Hand-over after the visit to a robot integrator who equips marble workshops. He will build 20 cells a year and wants a six-axis sawing arm with a rotary table under the block. It roughs out sculpture so that carvers start from a near shape and no longer from a raw block.

**Work**
- Blocks up to 2.5 × 1.5 m in plan, 45 kN.
- Cuts 200 mm deep, with a rim speed of 30 to 45 m/s. The saw must pass over a face that it has just cut without marking it.
- Wrist reach of at least 3.0 m from the arm's upright axis, also at the level of the block's underside.
- 340 kg at the tool flange, since he will also hang grippers on it.
- Every arm axis reaches at least 60°/s between cuts. The blade returns to a programmed point within 0.5 mm.

**Place**
- Water and marble slurry all day: IP65.
- The hall crane lifts 5 t. The cell without its stone may weigh 10 t.
- The block's underside lies no higher than 1.4 m, so that riggers can guide it from the floor.
- 400 V three-phase, with 13.5 kW for the arm. The saw has its own feed.

**Must fit**
- Tool flange to ISO 9409-1-200-6-M12.
- His existing size 50 tool holders to ISO 7388-1, with ISO 7388-3 pull studs.
- Robot safety to ISO 10218-1. The main axes must stop mechanically if the control fails.

**Money and maker**
He aims at 300,000 euros of parts and labour per cell, without building work. He is a machine builder with a general workshop. He cannot grind gear teeth, and at 20 a year he will not pay for dies.

**Design reasoning**

## What the block and saw ask of the arm

A 45 kN block of 2.5 × 1.5 m is about 0.45 m thick. Its corners turn on a radius of 1.46 m.

The spindle gives 280 N m, 400 N m at peak. On an 810 mm blade the peak rim force is 400 / 0.405 = 0.99 kN. The saw head weighs about 200 kg, so the 340 kg gripper load governs the shoulder. At the wrist both count, since the saw adds its cutting force.

## Reach and height

The upright axis and shoulder are 500 mm apart, the link arm is 1,300 mm long, and the forearm is 1,525 mm long with a 55 mm drop. That reaches 3,326 mm at shoulder height. Without the 485 mm bolted extension it would be about 2,840 mm, too short.

| Mounting | Result |
|---|---|
| Arm on the floor | shoulder at 1.05 m, below the block's top at about 1.66 m |
| Concrete plinth, Ø2.0 m | 7.0 t: too heavy for the crane, and the cell passes 10 t |
| **Concrete plinth, Ø1.52 × 0.925 m** | 4.0 t, shoulder at 2.02 m; dowelled to the slab |

## Holding up a stretched arm

I estimate the link arm at 350 kg, the forearm at 430 kg and the wrist at 220 kg. Stretched level with 340 kg, the moment at the shoulder is 9.81 × (350×0.65 + 430×1.5 + 220×2.8 + 340×3.1) = 24.9 kN m.

| Way to carry it | Result |
|---|---|
| Motor alone | needs 1.8 times the chosen drive |
| Counterweight 1 m behind the shoulder | 1.4 t more; the cell reaches 10.2 t |
| **Gas-loaded hydraulic cylinder** | about 90 kg, leaves 11.0 kN m |

With the link arm level, the cylinder pulls 3,063 mm² × 12.2 MPa = 37 kN on a 373 mm lever, which is 13.9 kN m. The linkage asks for 831 mm at dead centre, and the cylinder closes to 825 mm. If the gas is lost, the brake needs 24,900 / 334 = 75 N m and has 150.

## Where the wrist motors go

Three motors in the wrist would be the simplest drive. But moving 66 kg from 0.5 m behind the elbow to 1.5 m ahead of it adds 1.3 kN m to A3, which then needs 11.4 kN m with the 340 kg centred at the flange's face, or 12.4 with it 0.3 m further out, and has 11.3. So the motors stand behind the elbow. Two concentric tubes, Ø55 and Ø35, and a Ø20 shaft carry their turning forward. Mitre gears and toothed belts in the fork drive A5 and A6. The price is many bearings and seals, and three trains that the control must uncouple.

## Torque, axis by axis

Two motor sizes serve the arm and table: 48 N m for A1 to A3 and 22 N m for the rest.

| Axis | Available, rated | Needed |
|---|---|---|
| A1 | 48 × 243 × 0.8 = 9.3 kN m | peak cut: 0.99 × 4.2 = 4.2 |
| A2 | 48 × 334 × 0.84 = 13.5 | 11.0 with 340 kg, 12.0 with it centred 0.3 m past the flange; with the saw 7.2 + 0.69 × 3.7 = 9.8 in a rated cut |
| A3 | 48 × 279 × 0.845 = 11.3 | 10.1 with 340 kg |
| A4, A5 | 22 × 201 × 0.8 = 3.5 | head 0.97 + cut 0.89 = 1.9; 2.0 with 340 kg centred 0.3 m past the flange |
| A6 | 1.7 | about 0.6 |
| Table | 8.0 | 0.99 × 1.46 = 1.4 |

All six reducers are bought cycloidal units with their own main bearings, so the castings need only a face, a pilot and a ring of holes for them.

## A saw that can pass over its own cut

The blade reaches 405 − 170 = 235 mm beyond the spindle housing, on the side away from the arm. A 700 mm blade would reach only 180 mm. At 900 rpm the rim runs at 38 m/s. Eight countersunk screws hold the blade from below. The diamond segments are 7 mm wide on a 5 mm core, so they stand 1 mm below everything else.

## A table without play

The ring gear's pitch radius is 402 mm, so 0.1 mm of tooth play becomes 0.36 mm at the block's corner. Two drives therefore bear on opposite flanks. They hang between the posts and need most of their 532 mm height; the stone's underside comes to 1,210 mm. Four round stools lift the frame off the platter so that slurry runs out beneath it.

## Pieces and processes at twenty a year

Box sections welded from plate would need no patterns, but would have to be built up round every curved oil room. Sand casting forms these rooms with cores, and its patterns are affordable without dies.

| Pieces | Material | Process | What it asks of the shape |
|---|---|---|---|
| Base, column, link arm, forearm, wrist castings | ductile iron | sand cast, machined | draft, cores, 3 to 4 mm of stock on the seats |
| Spindle housing | aluminium A356 | sand cast, milled | open ends for the core |
| Adapter; belt cover, back plate, resolver box | aluminium 6061-T6 | turned; milled | few set-ups |
| Long drive shafts | hardened shaft steel | sawn, ends machined | ground stock diameters |
| Lay shafts, pins | 42CrMo4 | turned, hardened, ground | lead-ins for seals |
| Bevel carrier; trunnion, bearing holder | C45 | milled; turned | bearing seats in line |
| Table pinions | 16MnCr5 | hobbed, case hardened | bore ground afterwards |
| Brackets, covers | S235 | laser cut, bent | flat blanks |
| Table stand and frame | S235 | sawn or cut, welded | ring seat faced after welding |
| Stone pads | acetal | turned | plain disc |

The A1 gear pair runs at π × 0.09 m × 3,240 / 60 = 15 m/s and needs ground teeth, so it is bought. So are the motors, spindle, slewing ring, balancer and mitre gears.

## End stops

A1 turns ±185°, more than one turn, so a fixed stop cannot work. The column tips a pivoted dog over until it lands on a crush buffer that takes 330 kN × 42 mm = 13.9 kJ. At 90°/s I estimate the stretched arm at 13.8 kJ, which would leave almost no reserve. A1's drive is therefore held to 80°/s, where the arm brings 13.8 × (80/90)² = 10.9 kJ. The buffers cannot be made to fold further, since the tipping dog's nose would slip beneath the column's striker. A2 and A3 have crush buffers of 8.0 and 3.6 kJ. All are replaced after a hit.

All three axes' buffers are too short if the motors still drive: on A3, motor and load press with 22 + 10 = 32 kN m, and the buffer resists with 130 kN × 0.255 m = 33 kN m. Before release, end switches that work without the control must take the torque off A1 to A3 ahead of the buffers, at the cost of a few degrees of travel. Still to be worked out are the places of these switches and their cams, on A1 over more than a full turn, their wiring, and how far ahead of the buffers they must act.

## Lines through a turning arm

Motor leads and the hose pack enter at one plate behind the base and rise through a Ø110 tube in A1. Coils in the base take A1's turn. The pack then runs outside the arm to a free loop at the wrist, carried by a spring reel. It can be changed without opening a gear room.

## Building and servicing it

Column, A1 reducer, shroud and base are joined first and lifted on to the plinth's plate. The A2 reducer, link arm, A2 motor, balancer and forearm follow. The wrist is built on the bench, joined to the extension and fed in with its shafts. The rear motors and belts come next, then the head and hoses. Plinth and arm go up separately, since together they exceed 5 t. A1's buffers are changed through a hatch in the shroud. The motor belts are tensioned from outside, and those in the wrist under their cover.

## Check against the brief

| Target | Verdict |
|---|---|
| Reach 3.0 m | met: 3,326 mm, and 3,208 mm at the stone's underside |
| 340 kg | not shown yet, on estimated masses: at full stretch, with the load centred 0.3 m past the flange's face, A2 needs 24.9 + 1.0 − 13.9 = 12.0 kN m and has 13.5. A reducer of ratio 267 instead of 334 would give it 10.8, too little by about 2% with the load at the flange's face and by 11% with it so far out. There A3 needs 10.1 + 1.0 = 11.1 of its 11.3, too close for a guess: the castings must be weighed, and A3 given a higher ratio if they come out heavier |
| 45 kN block, 2.5 × 1.5 m | long frame beams at about 55 MPa and inner cross beams at about 70 MPa with the stone on two opposite pads; whole table to be tested |
| Cut 200 mm; 30 to 45 m/s | met: 235 mm past the housing, about 210 mm past its air hose; 38 m/s |
| No marks on a cut face | to be tested; the segments stand 1 mm below everything else, but the blade can flex |
| 60°/s | met between cuts: the slowest axis, A2, reaches 64°/s, and lifting the stretched arm with the saw then briefly takes 7.2 × 1.12 / 0.84 = 9.6 kW of the 13.5. With 340 kg at full stretch, 60°/s would take 11.0 × 1.047 / 0.84 = 13.7 kW, so that lift must be slower |
| Return within 0.5 mm | to be tested |
| IP65 | to be tested |
| Stone's underside at most 1.4 m | met: 1.21 m |
| Cell 10 t; crane 5 t | met by estimate: 8.9 t; heaviest lift is the stone, 4.6 t |
| 400 V; 13.5 kW | 400 V met; power to be tested: the arm's motors total 36 kW and the table's, which have no feed of their own, 8 kW, so they cannot all run at full power; the cabinet, which the model leaves out, must cap their joint draw at 13.5 kW, which slows moves of several axes at once and A2's heaviest lifts |
| Flange and tool holders | met: six M12 on 200 mm, Ø125 pilot and 12 mm pin; size 50 nose with a gripper for the pull studs |
| ISO 10218-1, mechanical stops | missed: stops are fitted, but those of A1 to A3 are too short if their motors still drive, until their end switches are worked out; then to be tested |
| 300,000 euros | not costed: prices of the bought units and castings, and the shop's hours, must be added up before release; two motor sizes, bought drives, sand castings and laser-cut sheet serve it |

The model doesn't yet have the end switches for A1 to A3.

The hose pack is the weakest part. A4 and A6 wind the same loop and cannot both stand at their limits. At the ends of travel the pack bends more tightly than its makers ask, so it is a wearing part. That stays open: the loop must be made longer, or the wrist's travel narrower, until the bend is wide enough. With A5 fully bent, some A6 angles would drive the hose bracket into the forearm. The control itself must bar them, since the arm is also jogged by hand; this interlock is still to be written.

design.py (build123d, millimetres) builds the pieces and their assembly, and ends with product, the parts list, where each made piece names the folder of its shop programs. Its other words: bodies: what moves as one, the first standing still; joins: how the copies of a body hold; joints: a tree, each at 0 in the pose drawn; stops: copies that meet at the end of a range; loops: pins that close a linkage; couples: gears, screws, belts and cables; followers: pushed along until they touch; cables: drawn only; order: each copy with the way it comes from, and how far; show: about six seconds of the product at work; stands: false if it is held, hung or bolted down; mounted: what a wall, door or bench holds; pushed: stays until it is moved on; carries: the load of its use; yearly: how many are made in a year; spec: the ratings, loads, sizes and flows of such a product; drives: what moves each axis; tools: tool points with their payload; unit: two parts of one bought reducer or screw; harnesses: wires and cables with their ends, holds and runs, cut to length; tolerances: datums, sizes and fits that matter, by piece. Part 1 of 6:

FILE: design.py
"""Stone carving robot: a six-axis heavy arm on a plinth, with a saw spindle and a rotary table."""
import math
from collections import defaultdict, namedtuple
from contextlib import contextmanager
from functools import cache

from build123d import *


# ---------------------------------------------------------------- axes and pose
SHOULDER_X, SHOULDER_Z, LINK_LENGTH = 500, 1045, 1300
FOREARM_DROP, FOREARM_LENGTH, FLANGE_X = 55, 1525, 290
POSE = {"A1": -51, "A2": 49, "A3": 58.5, "A4": 114, "A5": 37, "A6": -131}
BASE_TURN = -42
LIMITS = {"A1": (BASE_TURN - 185, BASE_TURN + 185), "A2": (-40, 110), "A3": (-100, 144), "A4": (-350, 350), "A5": (-120, 120), "A6": (-350, 350)}
OVERTRAVEL = {"A2": 1, "A3": 2}  # from the controller's limit to the buffer
TABLE_AT, TABLE_TURN = (2512, -1130), -29

# ---------------------------------------------------------------- shop sizes
STOCK = 4  # machining stock on castings
EDGE_BREAK = 0.3  # cut plates that are too large to tumble are deburred by hand
PILOT = 3  # depth of the recess that centres a reducer's carrier
SLIP = 0.05  # play of a pilot, off the shaft
TIGHT = 0.02  # interference of a press fit, on the shaft
WIDE_SLIP = 0.2  # play of a wide pilot in a milled bore
HUB_PLAY = 0.02  # of a keyed hub, H7 on h6, which goes on and off by hand
K5 = 0.01  # oversize of a ball bearing's seat
N7, H7 = 0.02, 0.01  # undersize of the bore that holds a ball bearing's outer ring, and oversize of one in which it slides
END_PLAY = 0.3  # behind the outer ring of a floating bearing
KEEPER_D, KEEPER_T, KEEPER_CIRCLE, KEEPER_LAP = 82, 1, 72, 3  # shuts the outer ring of a locating bearing in, so that its gear keeps its mesh
GASKET_T, GASKET_ROOM, GASKET_LAND = 3, 2, 1.5  # foam, squeezed by a third in a rebate; the land outside it takes the screws' force
PITCH = {3: 0.5, 4: 0.7, 5: 0.8, 6: 1, 8: 1.25, 10: 1.5, 12: 1.75, 16: 2, 20: 2.5, 24: 3}
CLEAR = {3: 3.4, 4: 4.5, 5: 5.5, 6: 6.6, 8: 9, 10: 11, 12: 13.5, 16: 17.5, 20: 22, 24: 26}
HEAD = {3: 5.5, 4: 7, 5: 8.5, 6: 10, 8: 13, 10: 16, 12: 18, 16: 24, 20: 30}
HEXAGON = {10: (16, 6.4, 8.4), 16: (24, 10, 14.8), 20: (30, 12.5, 18), 24: (36, 15, 21.5)}  # across flats, head, nut

# ---------------------------------------------------------------- bought drives
Motor = namedtuple("Motor", "flange pilot circle screw shaft shaft_length length rotor")
LARGE_MOTOR = Motor(192, 180, 215, 12, 38, 80, 310, 110)  # IEC 60072 flange 215
SMALL_MOTOR = Motor(155, 130, 165, 10, 32, 58, 260, 90)  # IEC 60072 flange 165
MOTOR_FLANGE, BRAKE_LENGTH, CAP_LENGTH, SOCKET_HEIGHT = 15, 45, 45, 20
CENTRE_THREAD, DRAW_GRIP, JACK_THREAD = (12, 28), 110, (16, 24)  # DIN 332 hole in the large motor's shaft; its screw draws an input gear on, and a larger one jacks it off
INPUT_PLAY = 0.6  # of such a gear in the reducer's carrier, in which it has no bearing

Reducer = namedtuple("Reducer", "flange body length step thick case_circle case_count case_screw hub hub_circle hub_count hub_screw bore ratio kg")
R1 = Reducer(640, 540, 200, 40, 45, 592, 18, 20, 500, 420, 18, 20, 170, 81, 225)
R2 = Reducer(600, 500, 180, 30, 40, 552, 20, 20, 460, 380, 18, 20, 60, 334, 190)
R3 = Reducer(436, 370, 150, 30, 35, 404, 18, 16, 345, 305, 28, 16, 50, 279, 100)
R4 = Reducer(280, 226, 110, 25, 25, 254, 24, 10, 206, 160, 10, 12, 70, 201, 28)
R5 = Reducer(290, 236, 100, 18, 22, 264, 24, 10, 216, 170, 10, 12, 40, 201, 27)
R6 = Reducer(250, 200, 86, 21, 20, 228, 28, 8, 184, 150, 6, 12, 40, 141, 16)

Gear = namedtuple("Gear", "module teeth width")
A1_PINION, A1_WHEEL = Gear(3, 30, 38), Gear(3, 90, 35)
TABLE_PINION, TABLE_RING, TABLE_GEARBOX_RATIO = Gear(6, 24, 80), Gear(6, 134, 75), 100
BACKLASH = 0.06  # modules
BEVEL, BEVEL_FRONT, BEVEL_BACK = Gear(3, 25, 15), 27, 64  # front and back from the cone's apex
Pulley = namedtuple("Pulley", "teeth belt")  # HTD 8M
REAR_PULLEY, WRIST_PULLEY, BELT_PITCH, COLLAR = Pulley(34, 30), Pulley(28, 20), 8, 2
KEY_LENGTH, KEY_HEIGHT, KEY_SEAT = 20, 6, 3.5  # DIN 6885
KEY_PROUD, KEYWAY_PLAY = {6: 2.5, 10: 3, 16: 4}, 0.3  # DIN 6885-1: by its width, how far a key stands over its shaft, and the room over it in the hub
CIRCLIPS = {20: (19, 1.2, 1.3, 2.6), 35: (34, 1.5, 1.6, 2.3), 55: (54, 1.5, 1.6, 2.3)}  # DIN 471, and on the thin tubes type SW; shaft: groove, ring's thickness, groove's width, ring's width
CLIP_END = {20: 4, 35: 6, 55: 8}  # a shaft runs so far past the face that its circlip holds
BORE_CLIPS = {28: (28.8, 1.2, 1.3, 1.75), 47: (47.9, 1.5, 1.6, 2.3)}  # snap rings type SB, likewise
SHAFT_LEAD, TRACK_LEAD = (0.5, 1.5), (0.7, 1.5)  # 18 and 25 degree lead-ins of the ends and shoulders that pass a seal's lip
TUBE_FLAT = 1.5  # the drive tubes' hubs sit on a flat, which leaves a wall of 2.5 or more round the needle bearings
SHAFT_SEALS = {20: (26, 4), 25: (40, 7), 35: (47, 7), 40: (55, 7), 50: (80, 8), 55: (72, 8), 120: (150, 12)}  # shaft: bore, width
GAUGE_REACH = {"A1": 45, "A2": 110, "A3": 110, "A4": 20, "A5": 20, "A6": 20, "table": 133}  # from a zeroing cartridge's seat to the tip of its pin
GAUGE_GAP, GAUGE_BAR, GAUGE_BAR_SCREWS, GAUGE_BAR_SEAT = 2, (132, 20, 12), [(0, 0), (-24, 0)], 86
Clamp = namedtuple("Clamp", "name bore width height grip screw")  # height of the bore's axis and of the screws' seat, length of the screws
PACK_CLAMP, SET_CLAMP = Clamp("Hose clamp", 64, 34, 47, 59, 65), Clamp("Conduit clamp", 54, 30, 39, 59, 65)
TRUNK_CLAMP, SMALL_CLAMP = Clamp("Trunk clamp", 41, 30, 32, 40, 45), Clamp("Cable clamp", 21.5, 24, 22, 37, 45)

# ---------------------------------------------------------------- plinth and base
PLINTH_D, PLINTH_H, PLATE_D, PLATE_T, PLATE_SKIM = 1520, 925, 1400, 50, 2
ANCHOR_CIRCLE, ANCHORS = 1310, 24
GROUT_HOLE = 700  # grouted flush, so that no water stands in it
FOOT_SIDE, FOOT_CORNER, FOOT_T = 1050, 190, 40
FOOT_BOLT, FOOT_PIN_X = (455, 320), 505
BASE_TOP, BASE_DECK = 380, 35
BASE_CONE = [(492, 30), (428, 158), (302, 338), (272, BASE_TOP + PILOT + STOCK)]
BASE_WINDOWS, WINDOW_Z = [(45, 255), (-45, 255), (145, 170), (-145, 170)], (62, 128)  # direction, width
BASE_DRAINS, DRAIN = (75, 180, -110), (60, 16)  # channels under the foot let out what runs in at the windows and the cable tube
SOCKET_WALL, SOCKET_Z, SOCKET_WINDOW, SOCKET_PLATE = 505, 92, (370, 76), (414, 96)
DOG_X, DOG_Z, DOG_T, DOG_ARM, DOG_NOSE, DOG_HEEL, DOG_TILT = 366, 330, 50, 215, 100, (110, 45), 36.4  # trailing stop of A1, inside the shroud
DOG_GAP, DOG_PIN, DOG_WASHER, DOG_EARS, A1_STRIKER, A1_GAUGE_R = 56, (40, 120), (40.2, 50, 1), (270, 430, 100), (400, 60, 480), 417
Crush = namedtuple("Crush", "d height kn stroke")  # a buffer that folds at a steady force, and is changed after a hit
CRUSH = {"A1": Crush(72, 75, 330, 42), "A2": Crush(64, 62, 230, 35), "A3": Crush(52, 50, 130, 28)}  # each stops the stretched arm with its rated load from full speed
SHROUD_D, SHROUD_T, SHROUD_Z, SHROUD_RING_T = 890, 2, 148, 10
SHROUD_SEAM, HATCH_ANGLES, HATCH_Z, HATCH_LAP = 100, (142, 218), (190, 565), (3, 24)  # at the column's back; A1 turns it to the stop, its buffers and the gauge post

# ---------------------------------------------------------------- column
DECK_UNDER, DECK_RIM, DECK_TOP, GEAR_ROOM_TOP = 608, 628, 655, 630
A1_MOTOR_ANGLE, A1_MOTOR_Z, CABLE_TUBE_D, CABLE_TUBE_BORE = 120, 665, 120, 110
A2_FACE_Y, A2_MOTOR_Y, TOWER_FACE, TOWER_PARTING, TOWER_WALL = -95, 115, -72, -48, 20
TOWER_CREASE = (935, 135, 842, 215, 0.65)  # z, x from, x to, y of the far side, and its fullness
TOWER_FOOT = [(620, 80, 410, 285, 0.35), (700, 85, 600, 285, 0.35), (770, 95, 718, 270, 0.42), (850, 112, 790, 244, 0.53), TOWER_CREASE]
TOWER_HEAD = [TOWER_CREASE, (1045, 160, 840, 190, 0.7), (1180, 185, 826, 150, 0.65), (1300, 262, 808, 108, 0.45), (1400, 335, 796, 76, 0.3),
              (1445, 375, 786, 68, 0.25), (1485, 420, 715, 60, 0.25), (1510, 490, 600, 20, 0.25)]
TOWER_ROOM = [(685, 112, 470, 258, 0.35), (770, 120, 680, 246, 0.42), (850, 136, 762, 221, 0.53), (950, 162, 816, 190, 0.65), (1045, 183, 818, 169, 0.7),
              (1180, 210, 804, 129, 0.65), (1300, 290, 785, 87, 0.45), (1400, 364, 765, 55, 0.3), (1470, 445, 690, 38, 0.25)]
MOTOR_FLANGE_D, MOTOR_FLANGE_RIM, MOTOR_FLANGE_T, MOTOR_FLANGE_PILOT, MOTOR_FLANGE_CIRCLE = 470, 12, 24.6, 420, 446  # closes the way to the link arm's screws
HUB_SINK = 34  # these screws go through the carrier of the A2 reducer from behind, out of the oil room, and are set with thread sealant
BALANCER_PIVOT, BALANCER_Y, FORK_GAP, FORK_T, PIN_D = (-720, 880), -150, 140, 30, 40
FORK_ROOT, FORK_WEB_TOP, FORK_BLEND, HAUNCH = (-530, -145, 704), 686, 40, (316, 150, 125)  # the root's knee, toe and top; radius, start and angle of the thicker wall under it
FORK_WALL_TOP, FORK_WINDOW = 795, (-375, 755, 190, 90)  # the far cheek runs forward as a wall, under the accumulator's swing; middle, width and height of the cables' window in it
LEVER_R, LEVER_LAG, CLEVIS_GAP, CLEVIS_T, CLEVIS = 400, 4, 52, 28, (-210, 190, 0, 100)
BUFFER_STUD, LUG_DRAFT = 12, 2  # every buffer lies flat on a cast lug and is struck square
A2_GAUGE_R, A2_NOTCH_ANGLE = 335, 109
BOX_X, BOX_Y, BOX_SIZE, BOX_WALL, BOX_FLOOR, LID_T, SHELF_T = -550, 80, (130, 210, 46), 5, 10, 6, 24  # resolver box
BOARD_SIZE, BOARD_X, BOARD_Z, GLAND_PITCH, GLAND_Z = (66, 176), -25, 15, 23, 20

# ---------------------------------------------------------------- link arm
LINK_PARTING, LINK_WALL, A3_FACE_Y, LINK_FLOOR = -270, 17, -215, 35
LINK = [  # x, half height, y of the outer ridge, of the creases beside it and of the inner face, and this one's fullness
    (0, 280, -392, -352, -135, 0.6), (150, 268, -392, -354, -150, 0.6), (300, 238, -394, -358, -192, 0.6), (500, 206, -398, -366, -230, 0.7),
    (800, 188, -402, -372, -238, 0.8), (1050, 198, -400, -374, -234, 0.8), (LINK_LENGTH, 212, -394, -372, -228, 0.8)]
SHOULDER_MOUTH = [(-42, -410), (-130, -304), (-138, -282), (-290, -276)]  # x and y of the cut that opens the lower pocket, and ends each facet in a point
ELBOW_SLANT = ((1130, -398), 12)  # where the outer face breaks, angle
SHOULDER_POCKET, ELBOW_POCKET, ELBOW_POCKET_TAIL = 430, 372, (1160, 300)

# ---------------------------------------------------------------- forearm
ARM_REAR, ARM_FRONT, ARM_WALL, BULKHEAD = -320, 580, 13, (-235, -213)
ARM = [  # x, half width, z from, z to, fullness
    (ARM_REAR - STOCK, 102, -305, 195, 0.9), (-200, 106, -298, 195, 0.8), (0, 120, -245, 175, 0.55), (160, 121, -208, 135, 0.3),
    (340, 124, -190, 90, 0.05), (480, 135, -192, 84, 0), (560, 146, -201, 91, 0)]
ELBOW_DRUM_D, A3_MOTOR_Y = 446, 130
ARM_FLANGE_D, ARM_FLANGE_T, ARM_CIRCLE, ARM_SCREWS, ARM_PILOT = 318, 25, 292, 20, 240
EXTENSION_LENGTH, EXTENSION_PAD, PAD_HEIGHT = 485, (120, 390), 144
TRAY_POSTS, TRAY_Z, TRAY_T = (0, 345), 264, 8
MOTOR_SPACING, MOTOR_PLATE, MOTOR_PLATE_T, MOTOR_SPACER = 164, (204, 158, 12), 20, 75
SLIDE_T, BELT_TAKE_UP, A4_STEP = 15, 4, 37  # the outer motors slide so far each way, and the upper one stands a pulley further in
A3_WALL, A3_BUFFER_R, A3_BUFFER_Y, A3_LUG, STRIKER = (-55, -42), 255, -152, (114, 77, -250, -120), (66, 96)
SHAFT_D, MIDDLE_TUBE, OUTER_TUBE = 20, (35, 25), (55, 45)  # ground outside, and drawn inside
HK2020, RNA4902, RNA4906 = (26, 20), (28, 13), (47, 17)  # needle bearings, ISO 3245 and ISO 1206
TUBE_SEAL, BEARING_SPACERS = (RNA4902[0], 4), {"A4": (46.6, 2.3, 255), "A5": (26.9, 1.6, 240)}  # pipes that keep the deep bearings on their shoulders: outside, wall and length

# ---------------------------------------------------------------- wrist
WRIST_REAR = ARM_FRONT + EXTENSION_LENGTH + R4.thick + R4.step - FOREARM_LENGTH
WRIST = [  # x, y from, y to, half width, fullness
    (WRIST_REAR - PILOT - STOCK, -113, 113, 113, 0), (-375, -120, 114, 113, 0), (-310, -168, 118, 112, 0.15), (-240, -190, 122, 110, 0.35), (-135, -196, 122, 106, 0.45)]
WRIST_THROAT = [(-150, 0), (-151, 32), (-165, 52), (-208, 84), (-300, 231)]  # room for the swing housing
A5_LAY_X, A6_LAY_X, WRIST_WALL = -308, -216, 15
A5_FACE_Y, CHEEK_OUTER, CHEEK_TAIL = -165, -205, (-240, 140)
BELT_CASE_UNDER, BELT_FLOOR, BELT_CASE_RIM, BELT_COVER_TOP = 112, 122, 170, 196
BELT_CASE_D, BELT_ROOM_D, BELT_BASE = (130, 236), (102, 204), 134  # at the root and at the bend axis
SWING_TOP, BEVEL_BORE, TRUNNION_D = 106, 84, 120
SWING = [  # sections that fan from the A5 reducer's flange round to the A6 reducer's: x and y at the throat and at the heel, half width, fullness toward the throat and the heel
    (145, -129, -145, -129, 145, 0, 0), (145, -112, -145, -85, 145, 0, 0), (145, -104, -134, -10, 137, 0.05, 0), (146, -99, -126, 70, 128, 0.08, 0.08), (149, -96, -92, 112, 123, 0.08, 0.3),
    (153, -96, -10, 118, 116, 0.05, 0.6), (159, -99, 70, 116, 106, 0.05, 0.45), (169, -107, 135, 108, 107, 0.03, 0.12), (190, -123, 186, 123, 123, 0, 0), (224, -124, 224, 124, 124, 0, 0)]
FLANGE_D, FLANGE_CIRCLE, FLANGE_PILOT, FLANGE_T = 236, 200, 125, 29  # ISO 9409-1-200-6-M12

# ---------------------------------------------------------------- spindle
ADAPTER_T, BACK_PLATE_T, HOUSING_FOOT_T, HOUSING_WIDTH = 30, 30, 30, 340
SPINDLE_X, HOUSING_D, HOUSING_Z, HOUSING_SEAT, SPINDLE_D = 205, 340, (-245, 180), 38, 230
HOUSING_SCREW_Y, HOUSING_SCREW_Z = 144, (-160, -67, 26, 119)
SPINDLE_TOP, SPINDLE_NOSE, SPINDLE_FLANGE, SPINDLE_CIRCLE = 300, -325, (300, 25), 266
BLADE_D, BLADE_T, BLADE_Z, BLADE_BORE, BLADE_FLANGE_D, BLADE_CIRCLE = 810, 5, -420, 60, 198, 170
SEGMENTS, SEGMENT = 46, (40, 10, 7)
TAPER_D, TAPER_LENGTH = 69.85, 101.75  # ISO 7388-1 size 50, 7:24
TOOL_COLLAR, TOOL_GROOVE, TOOL_NECK, TOOL_NOTCH = (97.5, 3.2, 19.1), (91.25, 11.1, 3.75), (80, 37), 30  # ISO 7388-1: diameters, and depths under the gauge line; the groove's floor is 3.75 wide
DOG_SLOTS, STUD_PILOT = {1: 35.5, -1: 37.7}, (25, 11.5)  # ISO 7388-1: floors of the drive slots; H7 bore for the pull stud's pilot
CLAWS, CLAW_LENGTH, CLAW_LIFT = 4, 70, 4  # gripper of the drawbar

# ---------------------------------------------------------------- table
FOOTING_D, FOOTING_H, SOLE_D, SOLE_T, SOLE_HOLE, SOLE_CIRCLE, SOLE_ANCHORS = 1480, 50, 1380, 40, 920, 1280, 12
POST_R, POST_H, NARROW_POSTS, WIDE_POSTS, STAND_TURN = 535, 532, (0, 69, 111, 180, 249, 291), (38, 142, 218, 322), -10
TABLE_DECK_D, TABLE_DECK_T, TABLE_GAUGE_R = 1220, 30, 588
TABLE_DRIVE_ANGLES = {"table": -36, "table bias": 144}  # two drives bear on opposite flanks of the ring and take out its play
SLEW_D, SLEW_RACE, SLEW_H, SLEW_CIRCLES, SLEW_SCREWS = 1120, 980, 100, (1060, 900), 12
DRUM_D, DRUM_H, DRUM_RIM, SKIRT_T, PLATTER_T = 1400, 218, 16, 3, 40
BEARER, BEARER_X, BEARER_Y, STOOL, STOOL_X = (480, 120, 60), 385, 540, (100, 60), 330  # flat bars, each on a round stool, so that the slurry runs off under the frame
BEAM, BEAM_Y, BEAM_LENGTH, BRACE, BRACE_ANGLE, BRACE_Y = (80, 120, 6), 700, 1700, (60, 80, 5), 45, 330
SILL, RAIL_X, LEG, LEG_LENGTH = (2160, 120, 10), (-810, -270, 270, 810), (90, 90, 5), 150
CLEAT, BEAM_STRIP, OUTRIGGER_LENGTH, GUSSET = (80, 80, 20), (BEAM_LENGTH, 100, 10), 130, (85, 90, 10)
PAD_X, PAD_D, PAD_T, PAD_TOP, PAD_NUT = 435, 170, 50, 1210, (120, 70, 25)

# ---------------------------------------------------------------- features
Seat = namedtuple("Seat", "plane d height lead length", defaults=(0, 0))  # a milled round or slot standing on its plane; lead: height of the chamfered mouth
Holes = namedtuple("Holes", "plane points d depth kind", defaults=("through",))  # through, blind, tap, tap through, tap fine, ream, ream through, counterbore, pointed
Strip = namedtuple("Strip", "path width t radius")  # bent flat bar: its middle line in XZ, and the inside radius
WAYS = {"+X": (1, 0, 0), "-X": (-1, 0, 0), "+Y": (0, 1, 0), "-Y": (0, -1, 0), "+Z": (0, 0, 1), "-Z": (0, 0, -1)}
CENTRE = [(0, 0)]


def facing(way, x=0, y=0, z=0):
    return Plane((x, y, z), x_dir=(0, 1, 0) if "X" in way else (1, 0, 0), z_dir=WAYS[way])


def flipped(plane):
    return Plane(plane.origin, x_dir=plane.x_dir, z_dir=-plane.z_dir)


def polar(r, angle, about=(0, 0)):
    return about[0] + r * math.cos(math.radians(angle)), about[1] + r * math.sin(math.radians(angle))


def radial(r, angle, z):
    return Plane((*polar(r, angle), z), x_dir=(0, 0, 1), z_dir=(*polar(1, angle), 0))


def circle_of(d, count, start=None):
    return [polar(d / 2, (180 / count if start is None else start) + 360 * k / count) for k in range(count)]


def corners(x, y):
    return [(x, y), (-x, y), (-x, -y), (x, -y)]


def clamp_holes(clamp, x=0, y=0, heading=0):
    return [polar(clamp.bore / 2 + 8, heading + a, (x, y)) for a in (90, -90)]


def drilled_depth(holes):
    return holes.depth + (3 * PITCH[holes.d] if holes.kind == "tap" else 0)


def chamfered(profile, size):
    """An anticlockwise profile of (radius, z) with its square outside corners broken."""
    out = []
    for a, b, c in zip(profile[-1:] + profile, profile, profile[1:] + profile[:1]):
        u, v = Vector(b) - Vector(a), Vector(c) - Vector(b)
        if size and b[0] > 0 and u.normalized().cross(v.normalized()).Z > 0.99 and min(u.length, v.length) > 2.2 * size:
            out += [tuple(Vector(b) - u.normalized() * size)[:2], tuple(Vector(b) + v.normalized() * size)[:2]]
        else:
            out.append(b)
    return out


def outline(points, plane=Plane.XY):
    """A polygon; a third figure at a corner is its radius."""
    if sum(a[0] * b[1] - a[1] * b[0] for a, b in zip(points, points[1:] + points[:1])) < 0:
        points = points[::-1]
    with BuildSketch(plane) as sketch:
        Polygon(*[p[:2] for p in points], align=None)
        for p in points:
            if len(p) > 2:
                fillet(sketch.vertices().sort_by_distance((p[0], p[1], 0))[0], p[2])
    return sketch.sketch


def pear(a, d_a, b, d_b, plane=Plane.XY):
    """Two circles on the x axis, a before b, and their tangents."""
    angle = 90 + math.degrees(math.asin((d_b - d_a) / 2 / (b - a)))
    with BuildSketch(plane) as sketch:
        with BuildLine():
            front = ThreePointArc(*[polar(d_b / 2, t, (b, 0)) for t in (-angle, 0, angle)])
            rear = ThreePointArc(*[polar(d_a / 2, t, (a, 0)) for t in (angle, 180, -angle)])
            Line(front @ 1, rear @ 0)
            Line(rear @ 1, front @ 0)
        make_face()
    return sketch.sketch


def turned(profile, plane=Plane.XY, lead=0, mode=Mode.ADD):
    section = Plane(plane.origin, x_dir=plane.x_dir, z_dir=-plane.y_dir)
    revolve(outline(chamfered(profile, lead) if lead else profile, section), Axis(plane.origin, plane.z_dir), mode=mode)


def disc(plane, d, height, points=CENTRE, bore=0, taper=0, mode=Mode.ADD):
    with BuildSketch(plane) as sketch:
        with Locations(*points):
            Circle(d / 2)
            if bore:
                Circle(bore / 2, mode=Mode.SUBTRACT)
    extrude(sketch.sketch, height, taper=taper, mode=mode)


def slab(plane, width, depth, height, radius=0, points=CENTRE, taper=0, mode=Mode.ADD):
    with BuildSketch(plane) as sketch:
        with Locations(*points):
            RectangleRounded(width, depth, radius) if radius else Rectangle(width, depth)
    extrude(sketch.sketch, height, taper=taper, mode=mode)


def break_edges(part, axis=Axis.Z):
    """Deburrs the edges of the top and bottom faces."""
    faces = part.faces().sort_by(axis)
    chamfer(faces[0].edges() + faces[-1].edges(), EDGE_BREAK)


def machine(features):
    """Cuts seats and holes. Threads are drawn at their major diameter."""
    for f in features:
        if isinstance(f, Holes) and (f.kind == "pointed" or f.kind == "ream" and f.d > 25):
            turned([(0, -f.depth - 0.3 * f.d), (f.d / 2, -f.depth), (f.d / 2, 1), (0, 1)], f.plane, mode=Mode.SUBTRACT)
        elif isinstance(f, Holes):
            disc(f.plane.offset(0.5), f.d, -f.depth - 0.5, f.points, mode=Mode.SUBTRACT)
            if f.kind == "tap":
                disc(f.plane, f.d - PITCH[f.d], -drilled_depth(f), f.points, mode=Mode.SUBTRACT)
        elif f.length:
            extrude(pear(-f.length / 2, f.d, f.length / 2, f.d, f.plane), f.height, dir=f.plane.z_dir, mode=Mode.SUBTRACT)
        elif f.lead:
            r = f.d / 2
            turned([(0, 0), (r, 0), (r, f.lead - 1), (r + 1.5, f.lead + 0.5), (0, f.lead + 0.5)], f.plane, mode=Mode.SUBTRACT)
        else:
            disc(f.plane, f.d, f.height, mode=Mode.SUBTRACT)


def bore(mouth, d, depth):
    """A fitting bore with a lead-in, measured down from its mouth."""
    return Seat(mouth.offset(-depth), d, depth, depth)


def counterbored(plane, points, m, thickness, sink):
    return [Holes(plane, points, CLEAR[m], thickness), Holes(plane, points, HEAD[m] + (2 if m > 6 else 1), sink, "counterbore")]


def bent(strip):
    with BuildSketch(Plane.XZ) as sketch:
        with BuildLine():
            FilletPolyline(*strip.path, radius=strip.radius + strip.t / 2)
        trace(line_width=strip.t)
    extrude(sketch.sketch, strip.width / 2, both=True)


# ---------------------------------------------------------------- sculpted sections
ROUND_QUARTER = [(1, 0), (1, 0.33), (0.866, 0.632), (0.632, 0.866), (0.33, 1), (0, 1)]
SQUARE_QUARTER = [(1, 0), (1, 0.8), (1, 1), (1, 1), (0.9, 1), (0, 1)]
DRAFT = 3


def quarter(plane, middle, parting, half, high, full):
    """A quarter of a section, from its parting line to its crown. full: 0 an ellipse, 1 nearly square."""
    lean = math.copysign(math.tan(math.radians(DRAFT)) * high * min(1, 3 * full), half)
    shape = [(a + (c - a) * full, b + (d - b) * full) for (a, b), (c, d) in zip(ROUND_QUARTER, SQUARE_QUARTER)]
    return Edge.make_bezier(*[plane.from_local_coords((middle + u * (half - lean * v), parting + v * high)) for u, v in shape])


def section(plane, u0, u1, v0, v1, parting, full_above, full_below, sides=(1, -1)):
    middle, half = (u0 + u1) / 2, (u1 - u0) / 2
    edges = [quarter(plane, middle, parting, s * half, v - parting, full) for s in sides for v, full in ((v1, full_above), (v0, full_below))[::s]]
    if len(sides) == 1:
        edges.append(Edge.make_line(plane.from_local_coords((middle, v0)), plane.from_local_coords((middle, v1))))
    return Face(Wire(edges))


def faceted(face, flats=6):
    """A section of a core, whose box is made with flats"""
    return Face(Wire([Edge.make_line(edge @ (k / flats), edge @ ((k + 1) / flats)) for edge in face.edges() for k in range(flats)]))


def evenly(rows, count=14, level_ends=False):
    """Rows at even steps, on curves through the given ones that never overshoot them."""
    steps = [math.hypot(b[0] - a[0], max(abs(v - u) for u, v in zip(a[1:], b[1:]))) for a, b in zip(rows, rows[1:])]
    rates = [[(v - u) / h for u, v in zip(a, b)] for a, b, h in zip(rows, rows[1:], steps)]
    ends = [[r[0]] + [0 if level_ends else v for v in r[1:]] for r in (rates[0], rates[-1])]
    slopes = [ends[0], *([2 * p * q / (p + q) if p * q > 0 else 0 for p, q in zip(a, b)] for a, b in zip(rates, rates[1:])), ends[1]]
    out = []
    for i in range(count):
        s, k = i * sum(steps) / (count - 1), 0
        while k < len(steps) - 1 and s > steps[k]:
            s, k = s - steps[k], k + 1
        t, h = s / steps[k], steps[k]
        out.append([(1 + 2 * t) * (1 - t) ** 2 * a + t * (1 - t) ** 2 * h * p + t * t * (3 - 2 * t) * b + t * t * (t - 1) * h * q
                    for a, b, p, q in zip(rows[k], rows[k + 1], slopes[k], slopes[k + 1])])
    return out


# ---------------------------------------------------------------- seats of the drives
def case_seat(r, output, depth, face_d=None, stock=STOCK, thread=None):
    """Face, pilot bore and tapped circle for a reducer's case; output is the plane of its carrier's face."""
    face = output.offset(-r.step - r.thick)
    return [Seat(face, face_d or r.flange + 20, stock + 2), bore(face, r.body, depth), Holes(face, circle_of(r.case_circle, r.case_count), r.case_screw, thread or max(2 * r.case_screw, 18), "tap")]


def hub_seat(r, output, face_d):
    floor = flipped(output)
    return [Seat(floor.offset(PILOT), face_d, STOCK + 2), bore(floor.offset(PILOT), r.hub, PILOT)]


def spigot_r(d):
    return (d - (WIDE_SLIP if d > 300 else SLIP)) / 2


def hub_points(r):
    return circle_of(r.hub_circle, r.hub_count)


def motor_seat(m, face, wall=0):
    return [Seat(face, round(m.flange * 1.4), STOCK + 2), bore(face, m.pilot, 6), Holes(face, circle_of(m.circle, 4), m.screw, wall or 18, "tap through" if wall else "tap")]


def seal_seat(mouth, shaft, more=0):
    d, width = SHAFT_SEALS[shaft]
    return bore(mouth, d, width + more)


def gauge_seat(plane, wall):
    """For a zeroing cartridge, whose sprung pin goes through the wall and finds the notch on the joint's other link"""
    if wall <= 20:
        return [Holes(plane, CENTRE, 8, wall, "tap through")]
    return [Holes(flipped(plane).offset(wall), CENTRE, 13, wall - 14, "pointed"), Holes(plane, CENTRE, 8, 15, "tap through")]


def notch(plane):
    return Holes(plane, CENTRE, 6, 0.5, "pointed")


def stop_face(point, y, angle, side):
    """The drafted flank of a lug that stands toward side * y; point and angle lie in XZ."""
    u, v = polar(1, angle)
    return Plane((point[0], y, point[1]), x_dir=(-v, 0, u), z_dir=(u, side * math.tan(math.radians(LUG_DRAFT)), v))


def lug_root(face, y, thick, side):
    way = Vector(face.z_dir.X, 0, face.z_dir.Z).normalized()
    spread = abs(face.origin.Y - y) * math.tan(math.radians(LUG_DRAFT))
    return Plane(Vector(face.origin.X, y, face.origin.Z) + way * (spread - thick / 2), x_dir=way, z_dir=(0, side, 0))


def buffer_seats(faces):
    return [Holes(face, CENTRE, BUFFER_STUD, BUFFER_STUD + 4, "tap") for face in faces]


def tube_flat(d, end, length):
    """Milled across a tube's end; the length is negative at its upper end."""
    return Seat(facing("+X", d / 2 - TUBE_FLAT, 0, end + length / 2 - math.copysign(3, length)), abs(length) + 6, TUBE_FLAT + 1, 0, 24)


def hub_flat(d, z0, z1):
    slab(Plane.XY.offset(z0), 2, d * 0.45, z1 - z0, points=[((d + HUB_PLAY) / 2 - TUBE_FLAT + 1, 0)])


def keyseat(d, z):
    return Seat(Plane((d / 2 - KEY_SEAT, 0, z), x_dir=(0, 0, 1), z_dir=(1, 0, 0)), KEY_HEIGHT, KEY_SEAT + 1, 0, KEY_LENGTH - KEY_HEIGHT)


def keyway_roof(d, width):
    return d / 2 + KEY_PROUD[width] + KEYWAY_PLAY


def keyway(d, z0, z1, width=None):
    width = width or (6 if d < 30 else 10)
    slab(Plane.XY.offset(z0), keyway_roof(d, width), width, z1 - z0, points=[(keyway_roof(d, width) / 2, 0)], mode=Mode.SUBTRACT)


def clip_groove(d, face, side):
    """Floor, from and to of the groove for a circlip that lies on that side of a hub's face."""
    floor, _, width, _ = CIRCLIPS[d]
    return floor / 2, *sorted((face, face + side * width))


def grooved(d, clips):
    for floor, z0, z1 in (clip_groove(d, *clip) for clip in clips):
        disc(Plane.XY.offset(z0), d + 2, z1 - z0, bore=2 * floor, mode=Mode.SUBTRACT)


def flank(module, teeth, radii, thinner):
    """(radius, half the angle of a tooth) along a 20 degree involute."""
    def involute(r):
        a = math.acos(min(1, module * teeth / 2 * math.cos(math.radians(20)) / r))
        return math.tan(a) - a
    return [(r, math.degrees((math.pi / 2 - thinner) / teeth + involute(module * teeth / 2) - involute(r))) for r in radii]


def gear_outline(gear, plane, tip=1, root=1.25, thinner=BACKLASH):
    """Involute teeth, the first on +x."""
    pitch_r = gear.module * gear.teeth / 2
    low, high = pitch_r - root * gear.module, pitch_r + tip * gear.module
    start = max(low, pitch_r * math.cos(math.radians(20)))
    side = flank(gear.module, gear.teeth, [start + (high - start) * k for k in (0, 0.1, 0.3, 0.6, 1)], thinner)
    edges = []
    for k in range(gear.teeth):
        a, step = 360 * k / gear.teeth, 360 / gear.teeth
        for s in (-1, 1):
            edges.append(Edge.make_spline([Vector(polar(r, a + s * half)) for r, half in side]))
            if start > low:
                edges.append(Edge.make_line(polar(low, a + s * side[0][1]), polar(start, a + s * side[0][1])))
        edges.append(Edge.make_three_point_arc(*[polar(high, a + s * side[-1][1]) for s in (-1, 0, 1)]))
        edges.append(Edge.make_three_point_arc(*[polar(low, a + t) for t in (side[0][1], step / 2, step - side[0][1])]))
    return plane * Face(Wire(edges))


# ================================================================ plinth and base
FOOT_BOLTS = corners(*FOOT_BOLT) + corners(*FOOT_BOLT[::-1])
FOOT_PINS = [(0, FOOT_PIN_X), (0, -FOOT_PIN_X)]
PLINTH_PLATE_CUTS = [Holes(facing("+Z", z=PLATE_T), circle_of(ANCHOR_CIRCLE, ANCHORS), 24, PLATE_T),
                     Holes(facing("+Z", z=PLATE_T), FOOT_BOLTS, 24, PLATE_T, "tap through"),
                     Holes(facing("+Z", z=PLATE_T - PLATE_SKIM), FOOT_PINS, 16, 25, "ream"),
                     Seat(facing("+Z", z=PLATE_T - PLATE_SKIM), 1250, PLATE_SKIM + 1)]  # faced under the foot
STUD_END = 32  # anchor studs stand so far above the plate


def make_plinth():
    with BuildPart() as part:
        turned([(0, 0), (PLINTH_D / 2, 0), (PLINTH_D / 2, PLINTH_H, 15), (0, PLINTH_H)])
        disc(Plane.XY.offset(PLINTH_H), GROUT_HOLE - 4, PLATE_T - PLATE_SKIM)  # the grout, which is poured once the plate lies level
        disc(Plane.XY.offset(PLINTH_H), 20, PLATE_T + STUD_END, circle_of(ANCHOR_CIRCLE, ANCHORS))
    return part.part


def make_plinth_plate(features=PLINTH_PLATE_CUTS):
    with BuildPart() as part:
        disc(Plane.XY, PLATE_D, PLATE_T, bore=GROUT_HOLE)
        break_edges(part)
        machine(features)
    return part.part


A1_OUTPUT = facing("-Z", z=BASE_TOP)
SOCKET_FACE = facing("-X", -SOCKET_WALL, 0, SOCKET_Z)
SOCKET_PLATE_HOLES = corners(SOCKET_PLATE[0] / 2 - 10, 30)
A1_SUMP, A1_DRAIN = facing("+Z", z=BASE_TOP - 3), Holes(facing("-Z", z=BASE_TOP - BASE_DECK), [polar(105, -45)], 16, BASE_DECK - 3, "tap fine")
DOG_SHELF, DOG_BAY = DOG_Z - DOG_HEEL[1] - CRUSH["A1"].height, (DOG_X - 38, 2 * DOG_HEEL[0] + 84)  # back and width of the buffers' bay in the cone
A1_BUFFERS, DOG_PIN_FACE = [facing("+Z", DOG_X, s * DOG_HEEL[0], DOG_SHELF) for s in (1, -1)], facing("+X", DOG_EARS[1] + 1, 0, DOG_Z)
GAUGE_POST_SEAT = facing("+Z", *polar(A1_GAUGE_R, 4.5), BASE_TOP + PILOT)  # milled with the reducer's seat
BASE_EARTH = Holes(facing("+Z", z=FOOT_T + 2), [(-495, 230)], 8, 15, "tap")
BASE_CUTS = [Holes(facing("+Z", z=FOOT_T + 2), FOOT_BOLTS, 25, FOOT_T + 2 + STOCK),
             Seat(facing("-Z"), 1260, STOCK + 2),
             Seat(facing("-Z", z=BASE_TOP - BASE_DECK), R1.hub_circle + 32, STOCK + 2),
             Holes(facing("-Z"), FOOT_PINS, 16, 22, "ream"),
             *hub_seat(R1, A1_OUTPUT, 560),
             Holes(facing("+Z", z=BASE_TOP), hub_points(R1), CLEAR[R1.hub_screw], BASE_DECK),
             Holes(SOCKET_FACE, SOCKET_PLATE_HOLES, 6, 14, "tap"),
             BASE_EARTH, Seat(A1_SUMP, 250, 4), seal_seat(A1_SUMP, CABLE_TUBE_D), A1_DRAIN,
             *buffer_seats(A1_BUFFERS), Holes(DOG_PIN_FACE, CENTRE, DOG_PIN[0], DOG_PIN[1] + 3, "ream"),
             Seat(GAUGE_POST_SEAT, 56, STOCK + 2), Holes(GAUGE_POST_SEAT, CENTRE, 12, 20, "ream")]


@cache
def base_outside():
    half, near = FOOT_SIDE / 2, FOOT_SIDE / 2 - FOOT_CORNER
    with BuildPart() as part:
        foot = sorted(corners(half, near) + corners(near, half), key=lambda p: math.atan2(p[1], p[0]))
        extrude(outline([(*p, 60) for p in foot], Plane.XY.offset(-STOCK)), FOOT_T + 2 + STOCK, taper=2)
        turned([(0, 30), BASE_CONE[0], (*BASE_CONE[1], 200), (*BASE_CONE[2], 100), BASE_CONE[3], (0, BASE_CONE[3][1])])
        slab(SOCKET_FACE, SOCKET_PLATE[0] + 6, 104, -135, 12)
        slab(facing("-Z", DOG_X - 20, 0, DOG_SHELF), 120, DOG_BAY[1] - 8, 70, 30, taper=-LUG_DRAFT)
        slab(facing("+Z", DOG_BAY[0] + 100, 0, DOG_SHELF), 200, DOG_BAY[1], 150, 20, taper=-LUG_DRAFT, mode=Mode.SUBTRACT)
        for x0, x1 in ((DOG_EARS[0], DOG_X - DOG_GAP / 2), (DOG_X + DOG_GAP / 2, DOG_EARS[1])):
            slab(facing("-Z", (x0 + x1) / 2, 0, BASE_CONE[3][1]), x1 - x0, DOG_EARS[2], 255, 6, taper=-1)
    return part.part


@cache
def base_room():
    under = BASE_TOP - BASE_DECK - STOCK
    with BuildPart() as part:
        turned([(0, -20), (470, -20), (466, 34, 40), (408, 148, 180), (285, 322, 60), (262, under, 20), (66, under), (66, BASE_TOP + 20), (0, BASE_TOP + 20)])
        slab(facing("+Z", DOG_BAY[0] + 78, 0, DOG_SHELF - 28), 200, DOG_BAY[1] + 44, 150, 40, mode=Mode.SUBTRACT)
        for angle in BASE_DRAINS:
            slab(facing("+X").rotated((0, 0, angle)).offset(440), DRAIN[0], 2 * DRAIN[1], 160, 8)
        for angle, width in BASE_WINDOWS:
            slab(facing("+X", z=sum(WINDOW_Z) / 2).rotated((0, 0, angle)).offset(300), width, WINDOW_Z[1] - WINDOW_Z[0], 185, 14)
        slab(SOCKET_FACE.offset(5), *SOCKET_WINDOW, -180, 12)
    return part.part


def make_base():
    with BuildPart() as part:
        add(base_outside())
        add(base_room(), mode=Mode.SUBTRACT)
        machine(BASE_CUTS)
    return part.part


DOG_CUTS = [Holes(facing("+Z", z=DOG_T), CENTRE, DOG_PIN[0] + 0.5, DOG_T)]


def make_trailing_stop():
    """The column's striker tips it over from either side until a heel lands on a buffer, which gives A1 more than a full turn."""
    heel = [polar(DOG_HEEL[0] + CRUSH["A1"].d / 2, DOG_TILT, polar(depth, DOG_TILT - 90)) for depth in (DOG_HEEL[1], DOG_HEEL[1] - 27)]
    side = [(*heel[0], 5), (*heel[1], 10), (50, 96, 40), (27, DOG_ARM - 35)]
    with BuildPart() as part:
        extrude(outline([(0, -DOG_HEEL[1] / math.cos(math.radians(DOG_TILT)), 40), *side, *[(-p[0], *p[1:]) for p in side[::-1]]]), DOG_T)
        disc(Plane.XY, DOG_NOSE, DOG_T, [(0, DOG_ARM)])
        machine(DOG_CUTS)
    return part.part


A1_GAUGE = polar(A1_GAUGE_R, -45)
A1_GAUGE_SEAT = facing("+Z", *A1_GAUGE, DECK_RIM + 2)  # milled, so that only machined faces set the pin's gap; the shroud's ring passes 15 over the post
GAUGE_POST_H = A1_GAUGE_SEAT.origin.Z - GAUGE_REACH["A1"] - GAUGE_GAP - GAUGE_POST_SEAT.origin.Z
GAUGE_POST = [(0, -18), (5.5, -18), (6 + TIGHT, -17), (6 + TIGHT, 0), (10, 0), (10, GAUGE_POST_H), (0, GAUGE_POST_H)]
GAUGE_POST_CUTS = [notch(facing("+Z", z=GAUGE_POST_H))]
GAUGE_BAR_TOP = facing("+Z", GAUGE_BAR_SEAT, 0, GAUGE_BAR[2])
GAUGE_BAR_CUTS = [Holes(facing("+Z", z=GAUGE_BAR[2]), GAUGE_BAR_SCREWS, 6.2, GAUGE_BAR[2]), *gauge_seat(GAUGE_BAR_TOP, GAUGE_BAR[2])]


def make_gauge_post():
    return turned_piece(GAUGE_POST, GAUGE_POST_CUTS, lead=0)


def make_gauge_bar():
    with BuildPart() as part:
        slab(Plane.XY, *GAUGE_BAR, points=[((GAUGE_BAR_SEAT + GAUGE_BAR_SCREWS[1][0]) / 2, 0)])
        machine(GAUGE_BAR_CUTS)
    return part.part


# No two sockets are alike, so that no lead fits a wrong one
MOTOR_SOCKET_X, MOTOR_SOCKET_CUTOUT, MOTOR_SOCKET_SCREWS, MODULE_PITCH = -106, (112, 35), corners(65, 16), 17  # EN 175301-801, size 24 B
BASE_SOCKETS = {"data": (-10, 17, 23), "spindle signal": (8, -20, 17), "spindle power": (56, 0, 46)}  # place and hole
BASE_FITTINGS = {name: (100 + 15 * k, 16 - 34 * (k % 2)) for k, name in enumerate(("cooling flow", "blade water", "cooling return", "purge air", "tool release"))}
SOCKET_PLATE_T, FITTING_THREAD = 4, 16
SOCKET_NAMES = {46: "Power socket", 23: "Data socket", 17: "Signal socket", FITTING_THREAD: "Bulkhead fitting"}
MOTOR_SOCKET_SEAT, MODULES = facing("+Z", MOTOR_SOCKET_X, 0, SOCKET_PLATE_T), {axis: (2.5 - k) * MODULE_PITCH for k, axis in enumerate(POSE)}
MOTOR_CABLE_D, SOCKET_BACKS = {6: 15, 2.5: 11.5}, {46: 70, 23: 45, 17: 40, FITTING_THREAD: 16}  # the base is a wet room: each socket has a sealed back with a cable gland
HOOD, HOOD_ROOM = (144, 52, 80), (114, 37, 68)  # shuts the motor socket's contacts in
HOOD_REBATE = (HOOD[0] - 2 * GASKET_LAND, HOOD[1] - 2 * GASKET_LAND)
SOCKET_PLATE_CUTS = [Holes(facing("+Z", z=SOCKET_PLATE_T), SOCKET_PLATE_HOLES, 7, SOCKET_PLATE_T), Holes(MOTOR_SOCKET_SEAT, MOTOR_SOCKET_SCREWS, CLEAR[4], SOCKET_PLATE_T),
                     Holes(facing("+Z", z=SOCKET_PLATE_T), list(BASE_FITTINGS.values()), FITTING_THREAD + 0.5, SOCKET_PLATE_T),
                     *[Holes(facing("+Z", z=SOCKET_PLATE_T), [s[:2]], s[2] + 0.5, SOCKET_PLATE_T) for s in BASE_SOCKETS.values()]]
CLAMP_SHELF, SHELF_CLAMPS = (265, 240, 5), {"motors in base": (245, -80), "pack in base": (245, 70)}  # draws out of the base with the socket plate
CLAMP_SHELF_CUTS = [Holes(facing("+Z", z=CLAMP_SHELF[2]), [p for place in SHELF_CLAMPS.values() for p in clamp_holes(TRUNK_CLAMP, *place)], 6, CLAMP_SHELF[2], "tap through")]


def make_socket_plate():
    with BuildPart() as part:
        slab(Plane.XY, *SOCKET_PLATE, SOCKET_PLATE_T, 10)
        slab(Plane.XY, *MOTOR_SOCKET_CUTOUT, SOCKET_PLATE_T, 2, [(MOTOR_SOCKET_X, 0)], mode=Mode.SUBTRACT)
        machine(SOCKET_PLATE_CUTS)
    return part.part


def make_clamp_shelf():
    length, half = CLAMP_SHELF[0], CLAMP_SHELF[1] / 2
    with BuildPart() as part:
        extrude(outline([(0, -half), (length, -half, 5), (length, half, 5), (0, half)]), CLAMP_SHELF[2])
        machine(CLAMP_SHELF_CUTS)
    return part.part


SHROUD_SCREWS = [polar(SHROUD_D / 2 - 20, a) for a in (-20, -37, -54, -71, -118, -135, 55, 72, 118, 135)]
SHROUD_H, SEAM = DECK_UNDER - SHROUD_RING_T - SHROUD_Z, 0.2  # the seam's root gap, in degrees
SHROUD_RING_CUTS = [Holes(facing("+Z", z=SHROUD_RING_T), SHROUD_SCREWS, 8, SHROUD_RING_T, "tap through"), Holes(facing("+Z", z=SHROUD_RING_T), [A1_GAUGE], 10, SHROUD_RING_T)]


def rolled(d, t, height, start, angle, z=0, mode=Mode.ADD):
    wall = outline([(d / 2 - t, z), (d / 2, z), (d / 2, z + height), (d / 2 - t, z + height)], Plane.XZ.rotated((0, 0, start)))
    revolve(wall, Axis.Z, angle, mode=mode)


def hatch_holes(r, turn, d, kind="through"):
    """Round the window, half way across the hatch's lap."""
    (a0, a1), (z0, z1) = ((low - lap / 2, high + lap / 2) for (low, high), lap in zip((HATCH_ANGLES, HATCH_Z), HATCH_LAP))
    spots = [(a0 + (a1 - a0) * k / 3, z) for z in (z0, z1) for k in range(4)] + [(a, (z0 + z1) / 2) for a in (a0, a1)]
    return [Holes(radial(r, a - turn, z - SHROUD_Z), CENTRE, d, SHROUD_T + 1, kind) for a, z in spots]

SHROUD_WINDOW = (HATCH_Z[1] - HATCH_Z[0], HATCH_ANGLES[0] - SHROUD_SEAM, HATCH_ANGLES[1] - HATCH_ANGLES[0], HATCH_Z[0] - SHROUD_Z)  # height, start, angle, lower edge
HATCH = (SHROUD_WINDOW[0] + 2 * HATCH_LAP[1], HATCH_ANGLES[0] - HATCH_LAP[0], SHROUD_WINDOW[2] + 2 * HATCH_LAP[0], SHROUD_WINDOW[3] - HATCH_LAP[1])
HATCH_D = SHROUD_D + 2 * SHROUD_T
SHROUD_CUTS, HATCH_CUTS = hatch_holes(SHROUD_D / 2, SHROUD_SEAM, 4, "tap through"), hatch_holes(HATCH_D / 2, 0, 5)


def make_shroud():
    with BuildPart() as part:
        rolled(SHROUD_D, SHROUD_T, SHROUD_H, 0, 360 - SEAM)
        rolled(HATCH_D, 3 * SHROUD_T, *SHROUD_WINDOW, mode=Mode.SUBTRACT)
        machine(SHROUD_CUTS)
    return part.part


def make_shroud_hatch():
    with BuildPart() as part:
        rolled(HATCH_D, SHROUD_T, *HATCH)
        machine(HATCH_CUTS)
    return part.part


def make_shroud_ring():
    with BuildPart() as part:
        disc(Plane.XY, SHROUD_D + 10, SHROUD_RING_T, bore=SHROUD_D - 80)
        break_edges(part)
        machine(SHROUD_RING_CUTS)
    return part.part


# ================================================================ rotating column
def a2_buffer(limit, side):
    """Its seat lies parallel to the flank of the link arm's inner lever."""
    lever, flare = 180 + LEVER_LAG - limit + side * OVERTRAVEL["A2"], math.degrees(math.asin((CLEVIS[3] - CLEVIS[1]) / 2 / CLEVIS[0]))
    middle = polar(-25, lever - side * flare, polar(LEVER_R, lever, (SHOULDER_X, SHOULDER_Z)))
    outward = lever + side * (90 - flare)
    return stop_face(polar(CLEVIS[3] / 2 + CRUSH["A2"].height, outward, middle), BALANCER_Y + (CLEVIS_GAP + CLEVIS_T) / 2, outward + 180, -1)


CLEVIS_WIDTH = CLEVIS_GAP + 2 * CLEVIS_T
A2_BUFFERS, A2_LUG = [a2_buffer(limit, side) for limit, side in zip(LIMITS["A2"], (1, -1))], (62, 76, 97)
A2_NOTCH_X, A2_NOTCH_Z = polar(A2_GAUGE_R, A2_NOTCH_ANGLE, (SHOULDER_X, SHOULDER_Z))
A2_NOTCH = facing("-Y", A2_NOTCH_X, BALANCER_Y - CLEVIS_WIDTH / 2 + GAUGE_REACH["A2"] + GAUGE_GAP, A2_NOTCH_Z)
A1_CENTRES = A1_PINION.module * (A1_PINION.teeth + A1_WHEEL.teeth) / 2
A1_MOTOR_FACE = Plane((*polar(A1_CENTRES, A1_MOTOR_ANGLE), A1_MOTOR_Z), x_dir=(*polar(1, A1_MOTOR_ANGLE), 0), z_dir=(0, 0, 1))
A2_OUTPUT = facing("-Y", SHOULDER_X, A2_FACE_Y, SHOULDER_Z)
A2_SEAT_Y = A2_FACE_Y + R2.step + R2.thick
A2_MOTOR_FACE = facing("+Y", SHOULDER_X, A2_MOTOR_Y, SHOULDER_Z)
MOTOR_FLANGE_SEAT, MOTOR_FLANGE_SCREWS = A2_MOTOR_FACE.offset(-MOTOR_FLANGE_RIM), circle_of(MOTOR_FLANGE_CIRCLE, 12)
A2_RECESS_D, A2_RIM_Y = R2.flange + 10, -87  # the reducer's flange and screws lie sunk in the tower
A2_CASE_THREAD = 33  # these holes end in the wall of the oil room
TOWER_DRAIN = Holes(facing("-Z", 713, -8, 768).rotated((0, -42, 0)), CENTRE, 16, 26, "tap fine")
SUMP_DRAIN = Holes(facing("+Y", 360, 284.7, TOWER_ROOM[0][0] + 7), CENTRE, 16, 45, "tap fine")  # level with the floor of the oil room of A2
FORK_FACE = facing("-Y", BALANCER_PIVOT[0], BALANCER_Y - FORK_GAP / 2 - FORK_T, BALANCER_PIVOT[1])
FORK_WIDTH = FORK_GAP + 2 * FORK_T
FORK_HOLE = Holes(FORK_FACE, CENTRE, PIN_D, FORK_WIDTH, "ream through")
DECK = facing("+Z", z=DECK_TOP)
BOX_FEET = corners(35, BOX_SIZE[1] / 2 - 7)  # blind holes in its end walls
A1_PLUG, TUBE_KEEPER = Holes(DECK, [(60, -215)], 16, DECK_TOP - GEAR_ROOM_TOP + 1, "tap fine"), [polar(74, 310)]

MOTOR_TRUNK_CLAMP, PACK_TRUNK_CLAMP, MOTOR_CLAMP = (-215, -4, 180), (*polar(200, 240), 240), (-10, 305, 0)  # x, y, heading
PACK_BRACKET_HOLES = [(-145, -290), (-45, -290)]
DECK_HOLES = [Holes(DECK, clamp_holes(TRUNK_CLAMP, *MOTOR_TRUNK_CLAMP) + clamp_holes(TRUNK_CLAMP, *PACK_TRUNK_CLAMP),
                    6, DECK_TOP - GEAR_ROOM_TOP + 1, "tap through"),
              Holes(DECK, clamp_holes(SMALL_CLAMP, *MOTOR_CLAMP), 6, 15, "tap"), Holes(DECK, PACK_BRACKET_HOLES, 10, 18, "tap"), A1_PLUG, Holes(DECK, TUBE_KEEPER, 8, 16, "tap"),
              Holes(DECK, [(BOX_X + x, BOX_Y + y) for x, y in BOX_FEET], 7, SHELF_T)]
COLUMN_CUTS = [Holes(facing("+Z", z=DECK_RIM), SHROUD_SCREWS, 10, DECK_RIM - DECK_UNDER),
               *case_seat(R1, A1_OUTPUT, 32),
               *motor_seat(LARGE_MOTOR, A1_MOTOR_FACE), Seat(facing("+Z", z=GEAR_ROOM_TOP - 2), CABLE_TUBE_D + 2, 45),
               Seat(facing("+Z", z=DECK_TOP - 3), 134, 20),
               *case_seat(R2, A2_OUTPUT, 40, A2_RECESS_D, thread=A2_CASE_THREAD),
               *buffer_seats(A2_BUFFERS),
               FORK_HOLE, Seat(MOTOR_FLANGE_SEAT, MOTOR_FLANGE_D + 6, STOCK + 2), bore(MOTOR_FLANGE_SEAT, MOTOR_FLANGE_PILOT, 16),
               Holes(MOTOR_FLANGE_SEAT, MOTOR_FLANGE_SCREWS, 8, 15, "tap through"),
               *DECK_HOLES, Seat(A1_GAUGE_SEAT, 34, STOCK + 2), Holes(A1_GAUGE_SEAT, CENTRE, 8, A1_GAUGE_SEAT.origin.Z - DECK_UNDER, "tap through"), notch(A2_NOTCH), TOWER_DRAIN, SUMP_DRAIN]


def tower_sections(rows, count, wall=0):
    return [section(Plane.XY.offset(z), x0, x1, TOWER_FACE + wall, y1, TOWER_PARTING + wall / 2, full, 1) for z, x0, x1, y1, full in evenly(rows, count)]


def fork():
    """It hands the balancer's pull to the bell along a solid root, whose underside runs flush into the deck's."""
    (x, z), (knee, toe, top), middle = BALANCER_PIVOT, FORK_ROOT, facing("-Y", y=BALANCER_Y)
    side = [(toe, DECK_TOP - 2), (toe, DECK_UNDER), (knee, DECK_UNDER, 110), (x - 118, z - 10, 58), (x - 5, z + 82, 58), (-410, top, 200), (toe - 115, top, 150)]
    gap = [(toe, DECK_TOP - 2), (-285, DECK_TOP - 2), (-375, FORK_WEB_TOP, 80), (x + 175, FORK_WEB_TOP, 80), (x + 100, 735), (x + 40, 660), (x - 150, 660), (x - 150, z + 120), (toe, z + 120)]
    wall, far = [(toe, DECK_UNDER), (knee + 60, DECK_UNDER), (x - 40, z + 20), (x + 60, z + 60, 100), (toe - 40, FORK_WALL_TOP, 90)], middle.offset(-FORK_GAP / 2)
    with BuildPart() as part:
        extrude(outline(side, middle), FORK_WIDTH / 2, both=True)
        extrude(outline(gap, middle), FORK_GAP / 2, both=True, mode=Mode.SUBTRACT)
        extrude(outline(wall, far), FORK_T, dir=(0, 1, 0))
        slab(far, *FORK_WINDOW[2:], -FORK_T, 40, [FORK_WINDOW[:2]], mode=Mode.SUBTRACT)
    return part.part


def fork_blends():
    """They round the root into the deck's rim, and carry the rim up into the resolver box's shelf."""
    for top, (y0, y1) in ((DECK_RIM - 3, (-330, BALANCER_Y)), (DECK_TOP, (BALANCER_Y, BOX_Y + 110))):
        with BuildSketch(Plane.XY.offset(DECK_UNDER)) as sketch:
            Circle(SHROUD_D / 2)
            with Locations((FORK_ROOT[0] + 140, BALANCER_Y)):
                Rectangle(200, FORK_WIDTH)
            fillet([v for v in sketch.vertices() if FORK_ROOT[0] + 50 < v.X < 0], FORK_BLEND)
            with Locations((-400, (y0 + y1) / 2)):
                Rectangle(240, y1 - y0, mode=Mode.INTERSECT)
        extrude(sketch.sketch, top - DECK_UNDER)


def a1_striker():
    """It stands on the bell's wall; a round relief under the deck keeps the fork's load out of it."""
    reach, width, toe = A1_STRIKER
    half = [(width / 2, toe, 20), (width / 2, DECK_UNDER, 20), (width, DECK_UNDER), (width, DECK_RIM)]
    side = [(-300, toe), (-reach, toe), (-reach, DECK_UNDER - 50), (60 - reach, DECK_UNDER - 50, 24), (60 - reach, DECK_UNDER, 24), (-reach, DECK_UNDER), (-reach, DECK_RIM), (-300, DECK_RIM)]
    with BuildPart() as part:
        extrude(outline(half + [(-p[0], *p[1:]) for p in half[::-1]], facing("+X", -reach - 30)), 130)
        extrude(outline(side, Plane.XZ), width + 5, both=True, mode=Mode.INTERSECT)
    return part.part
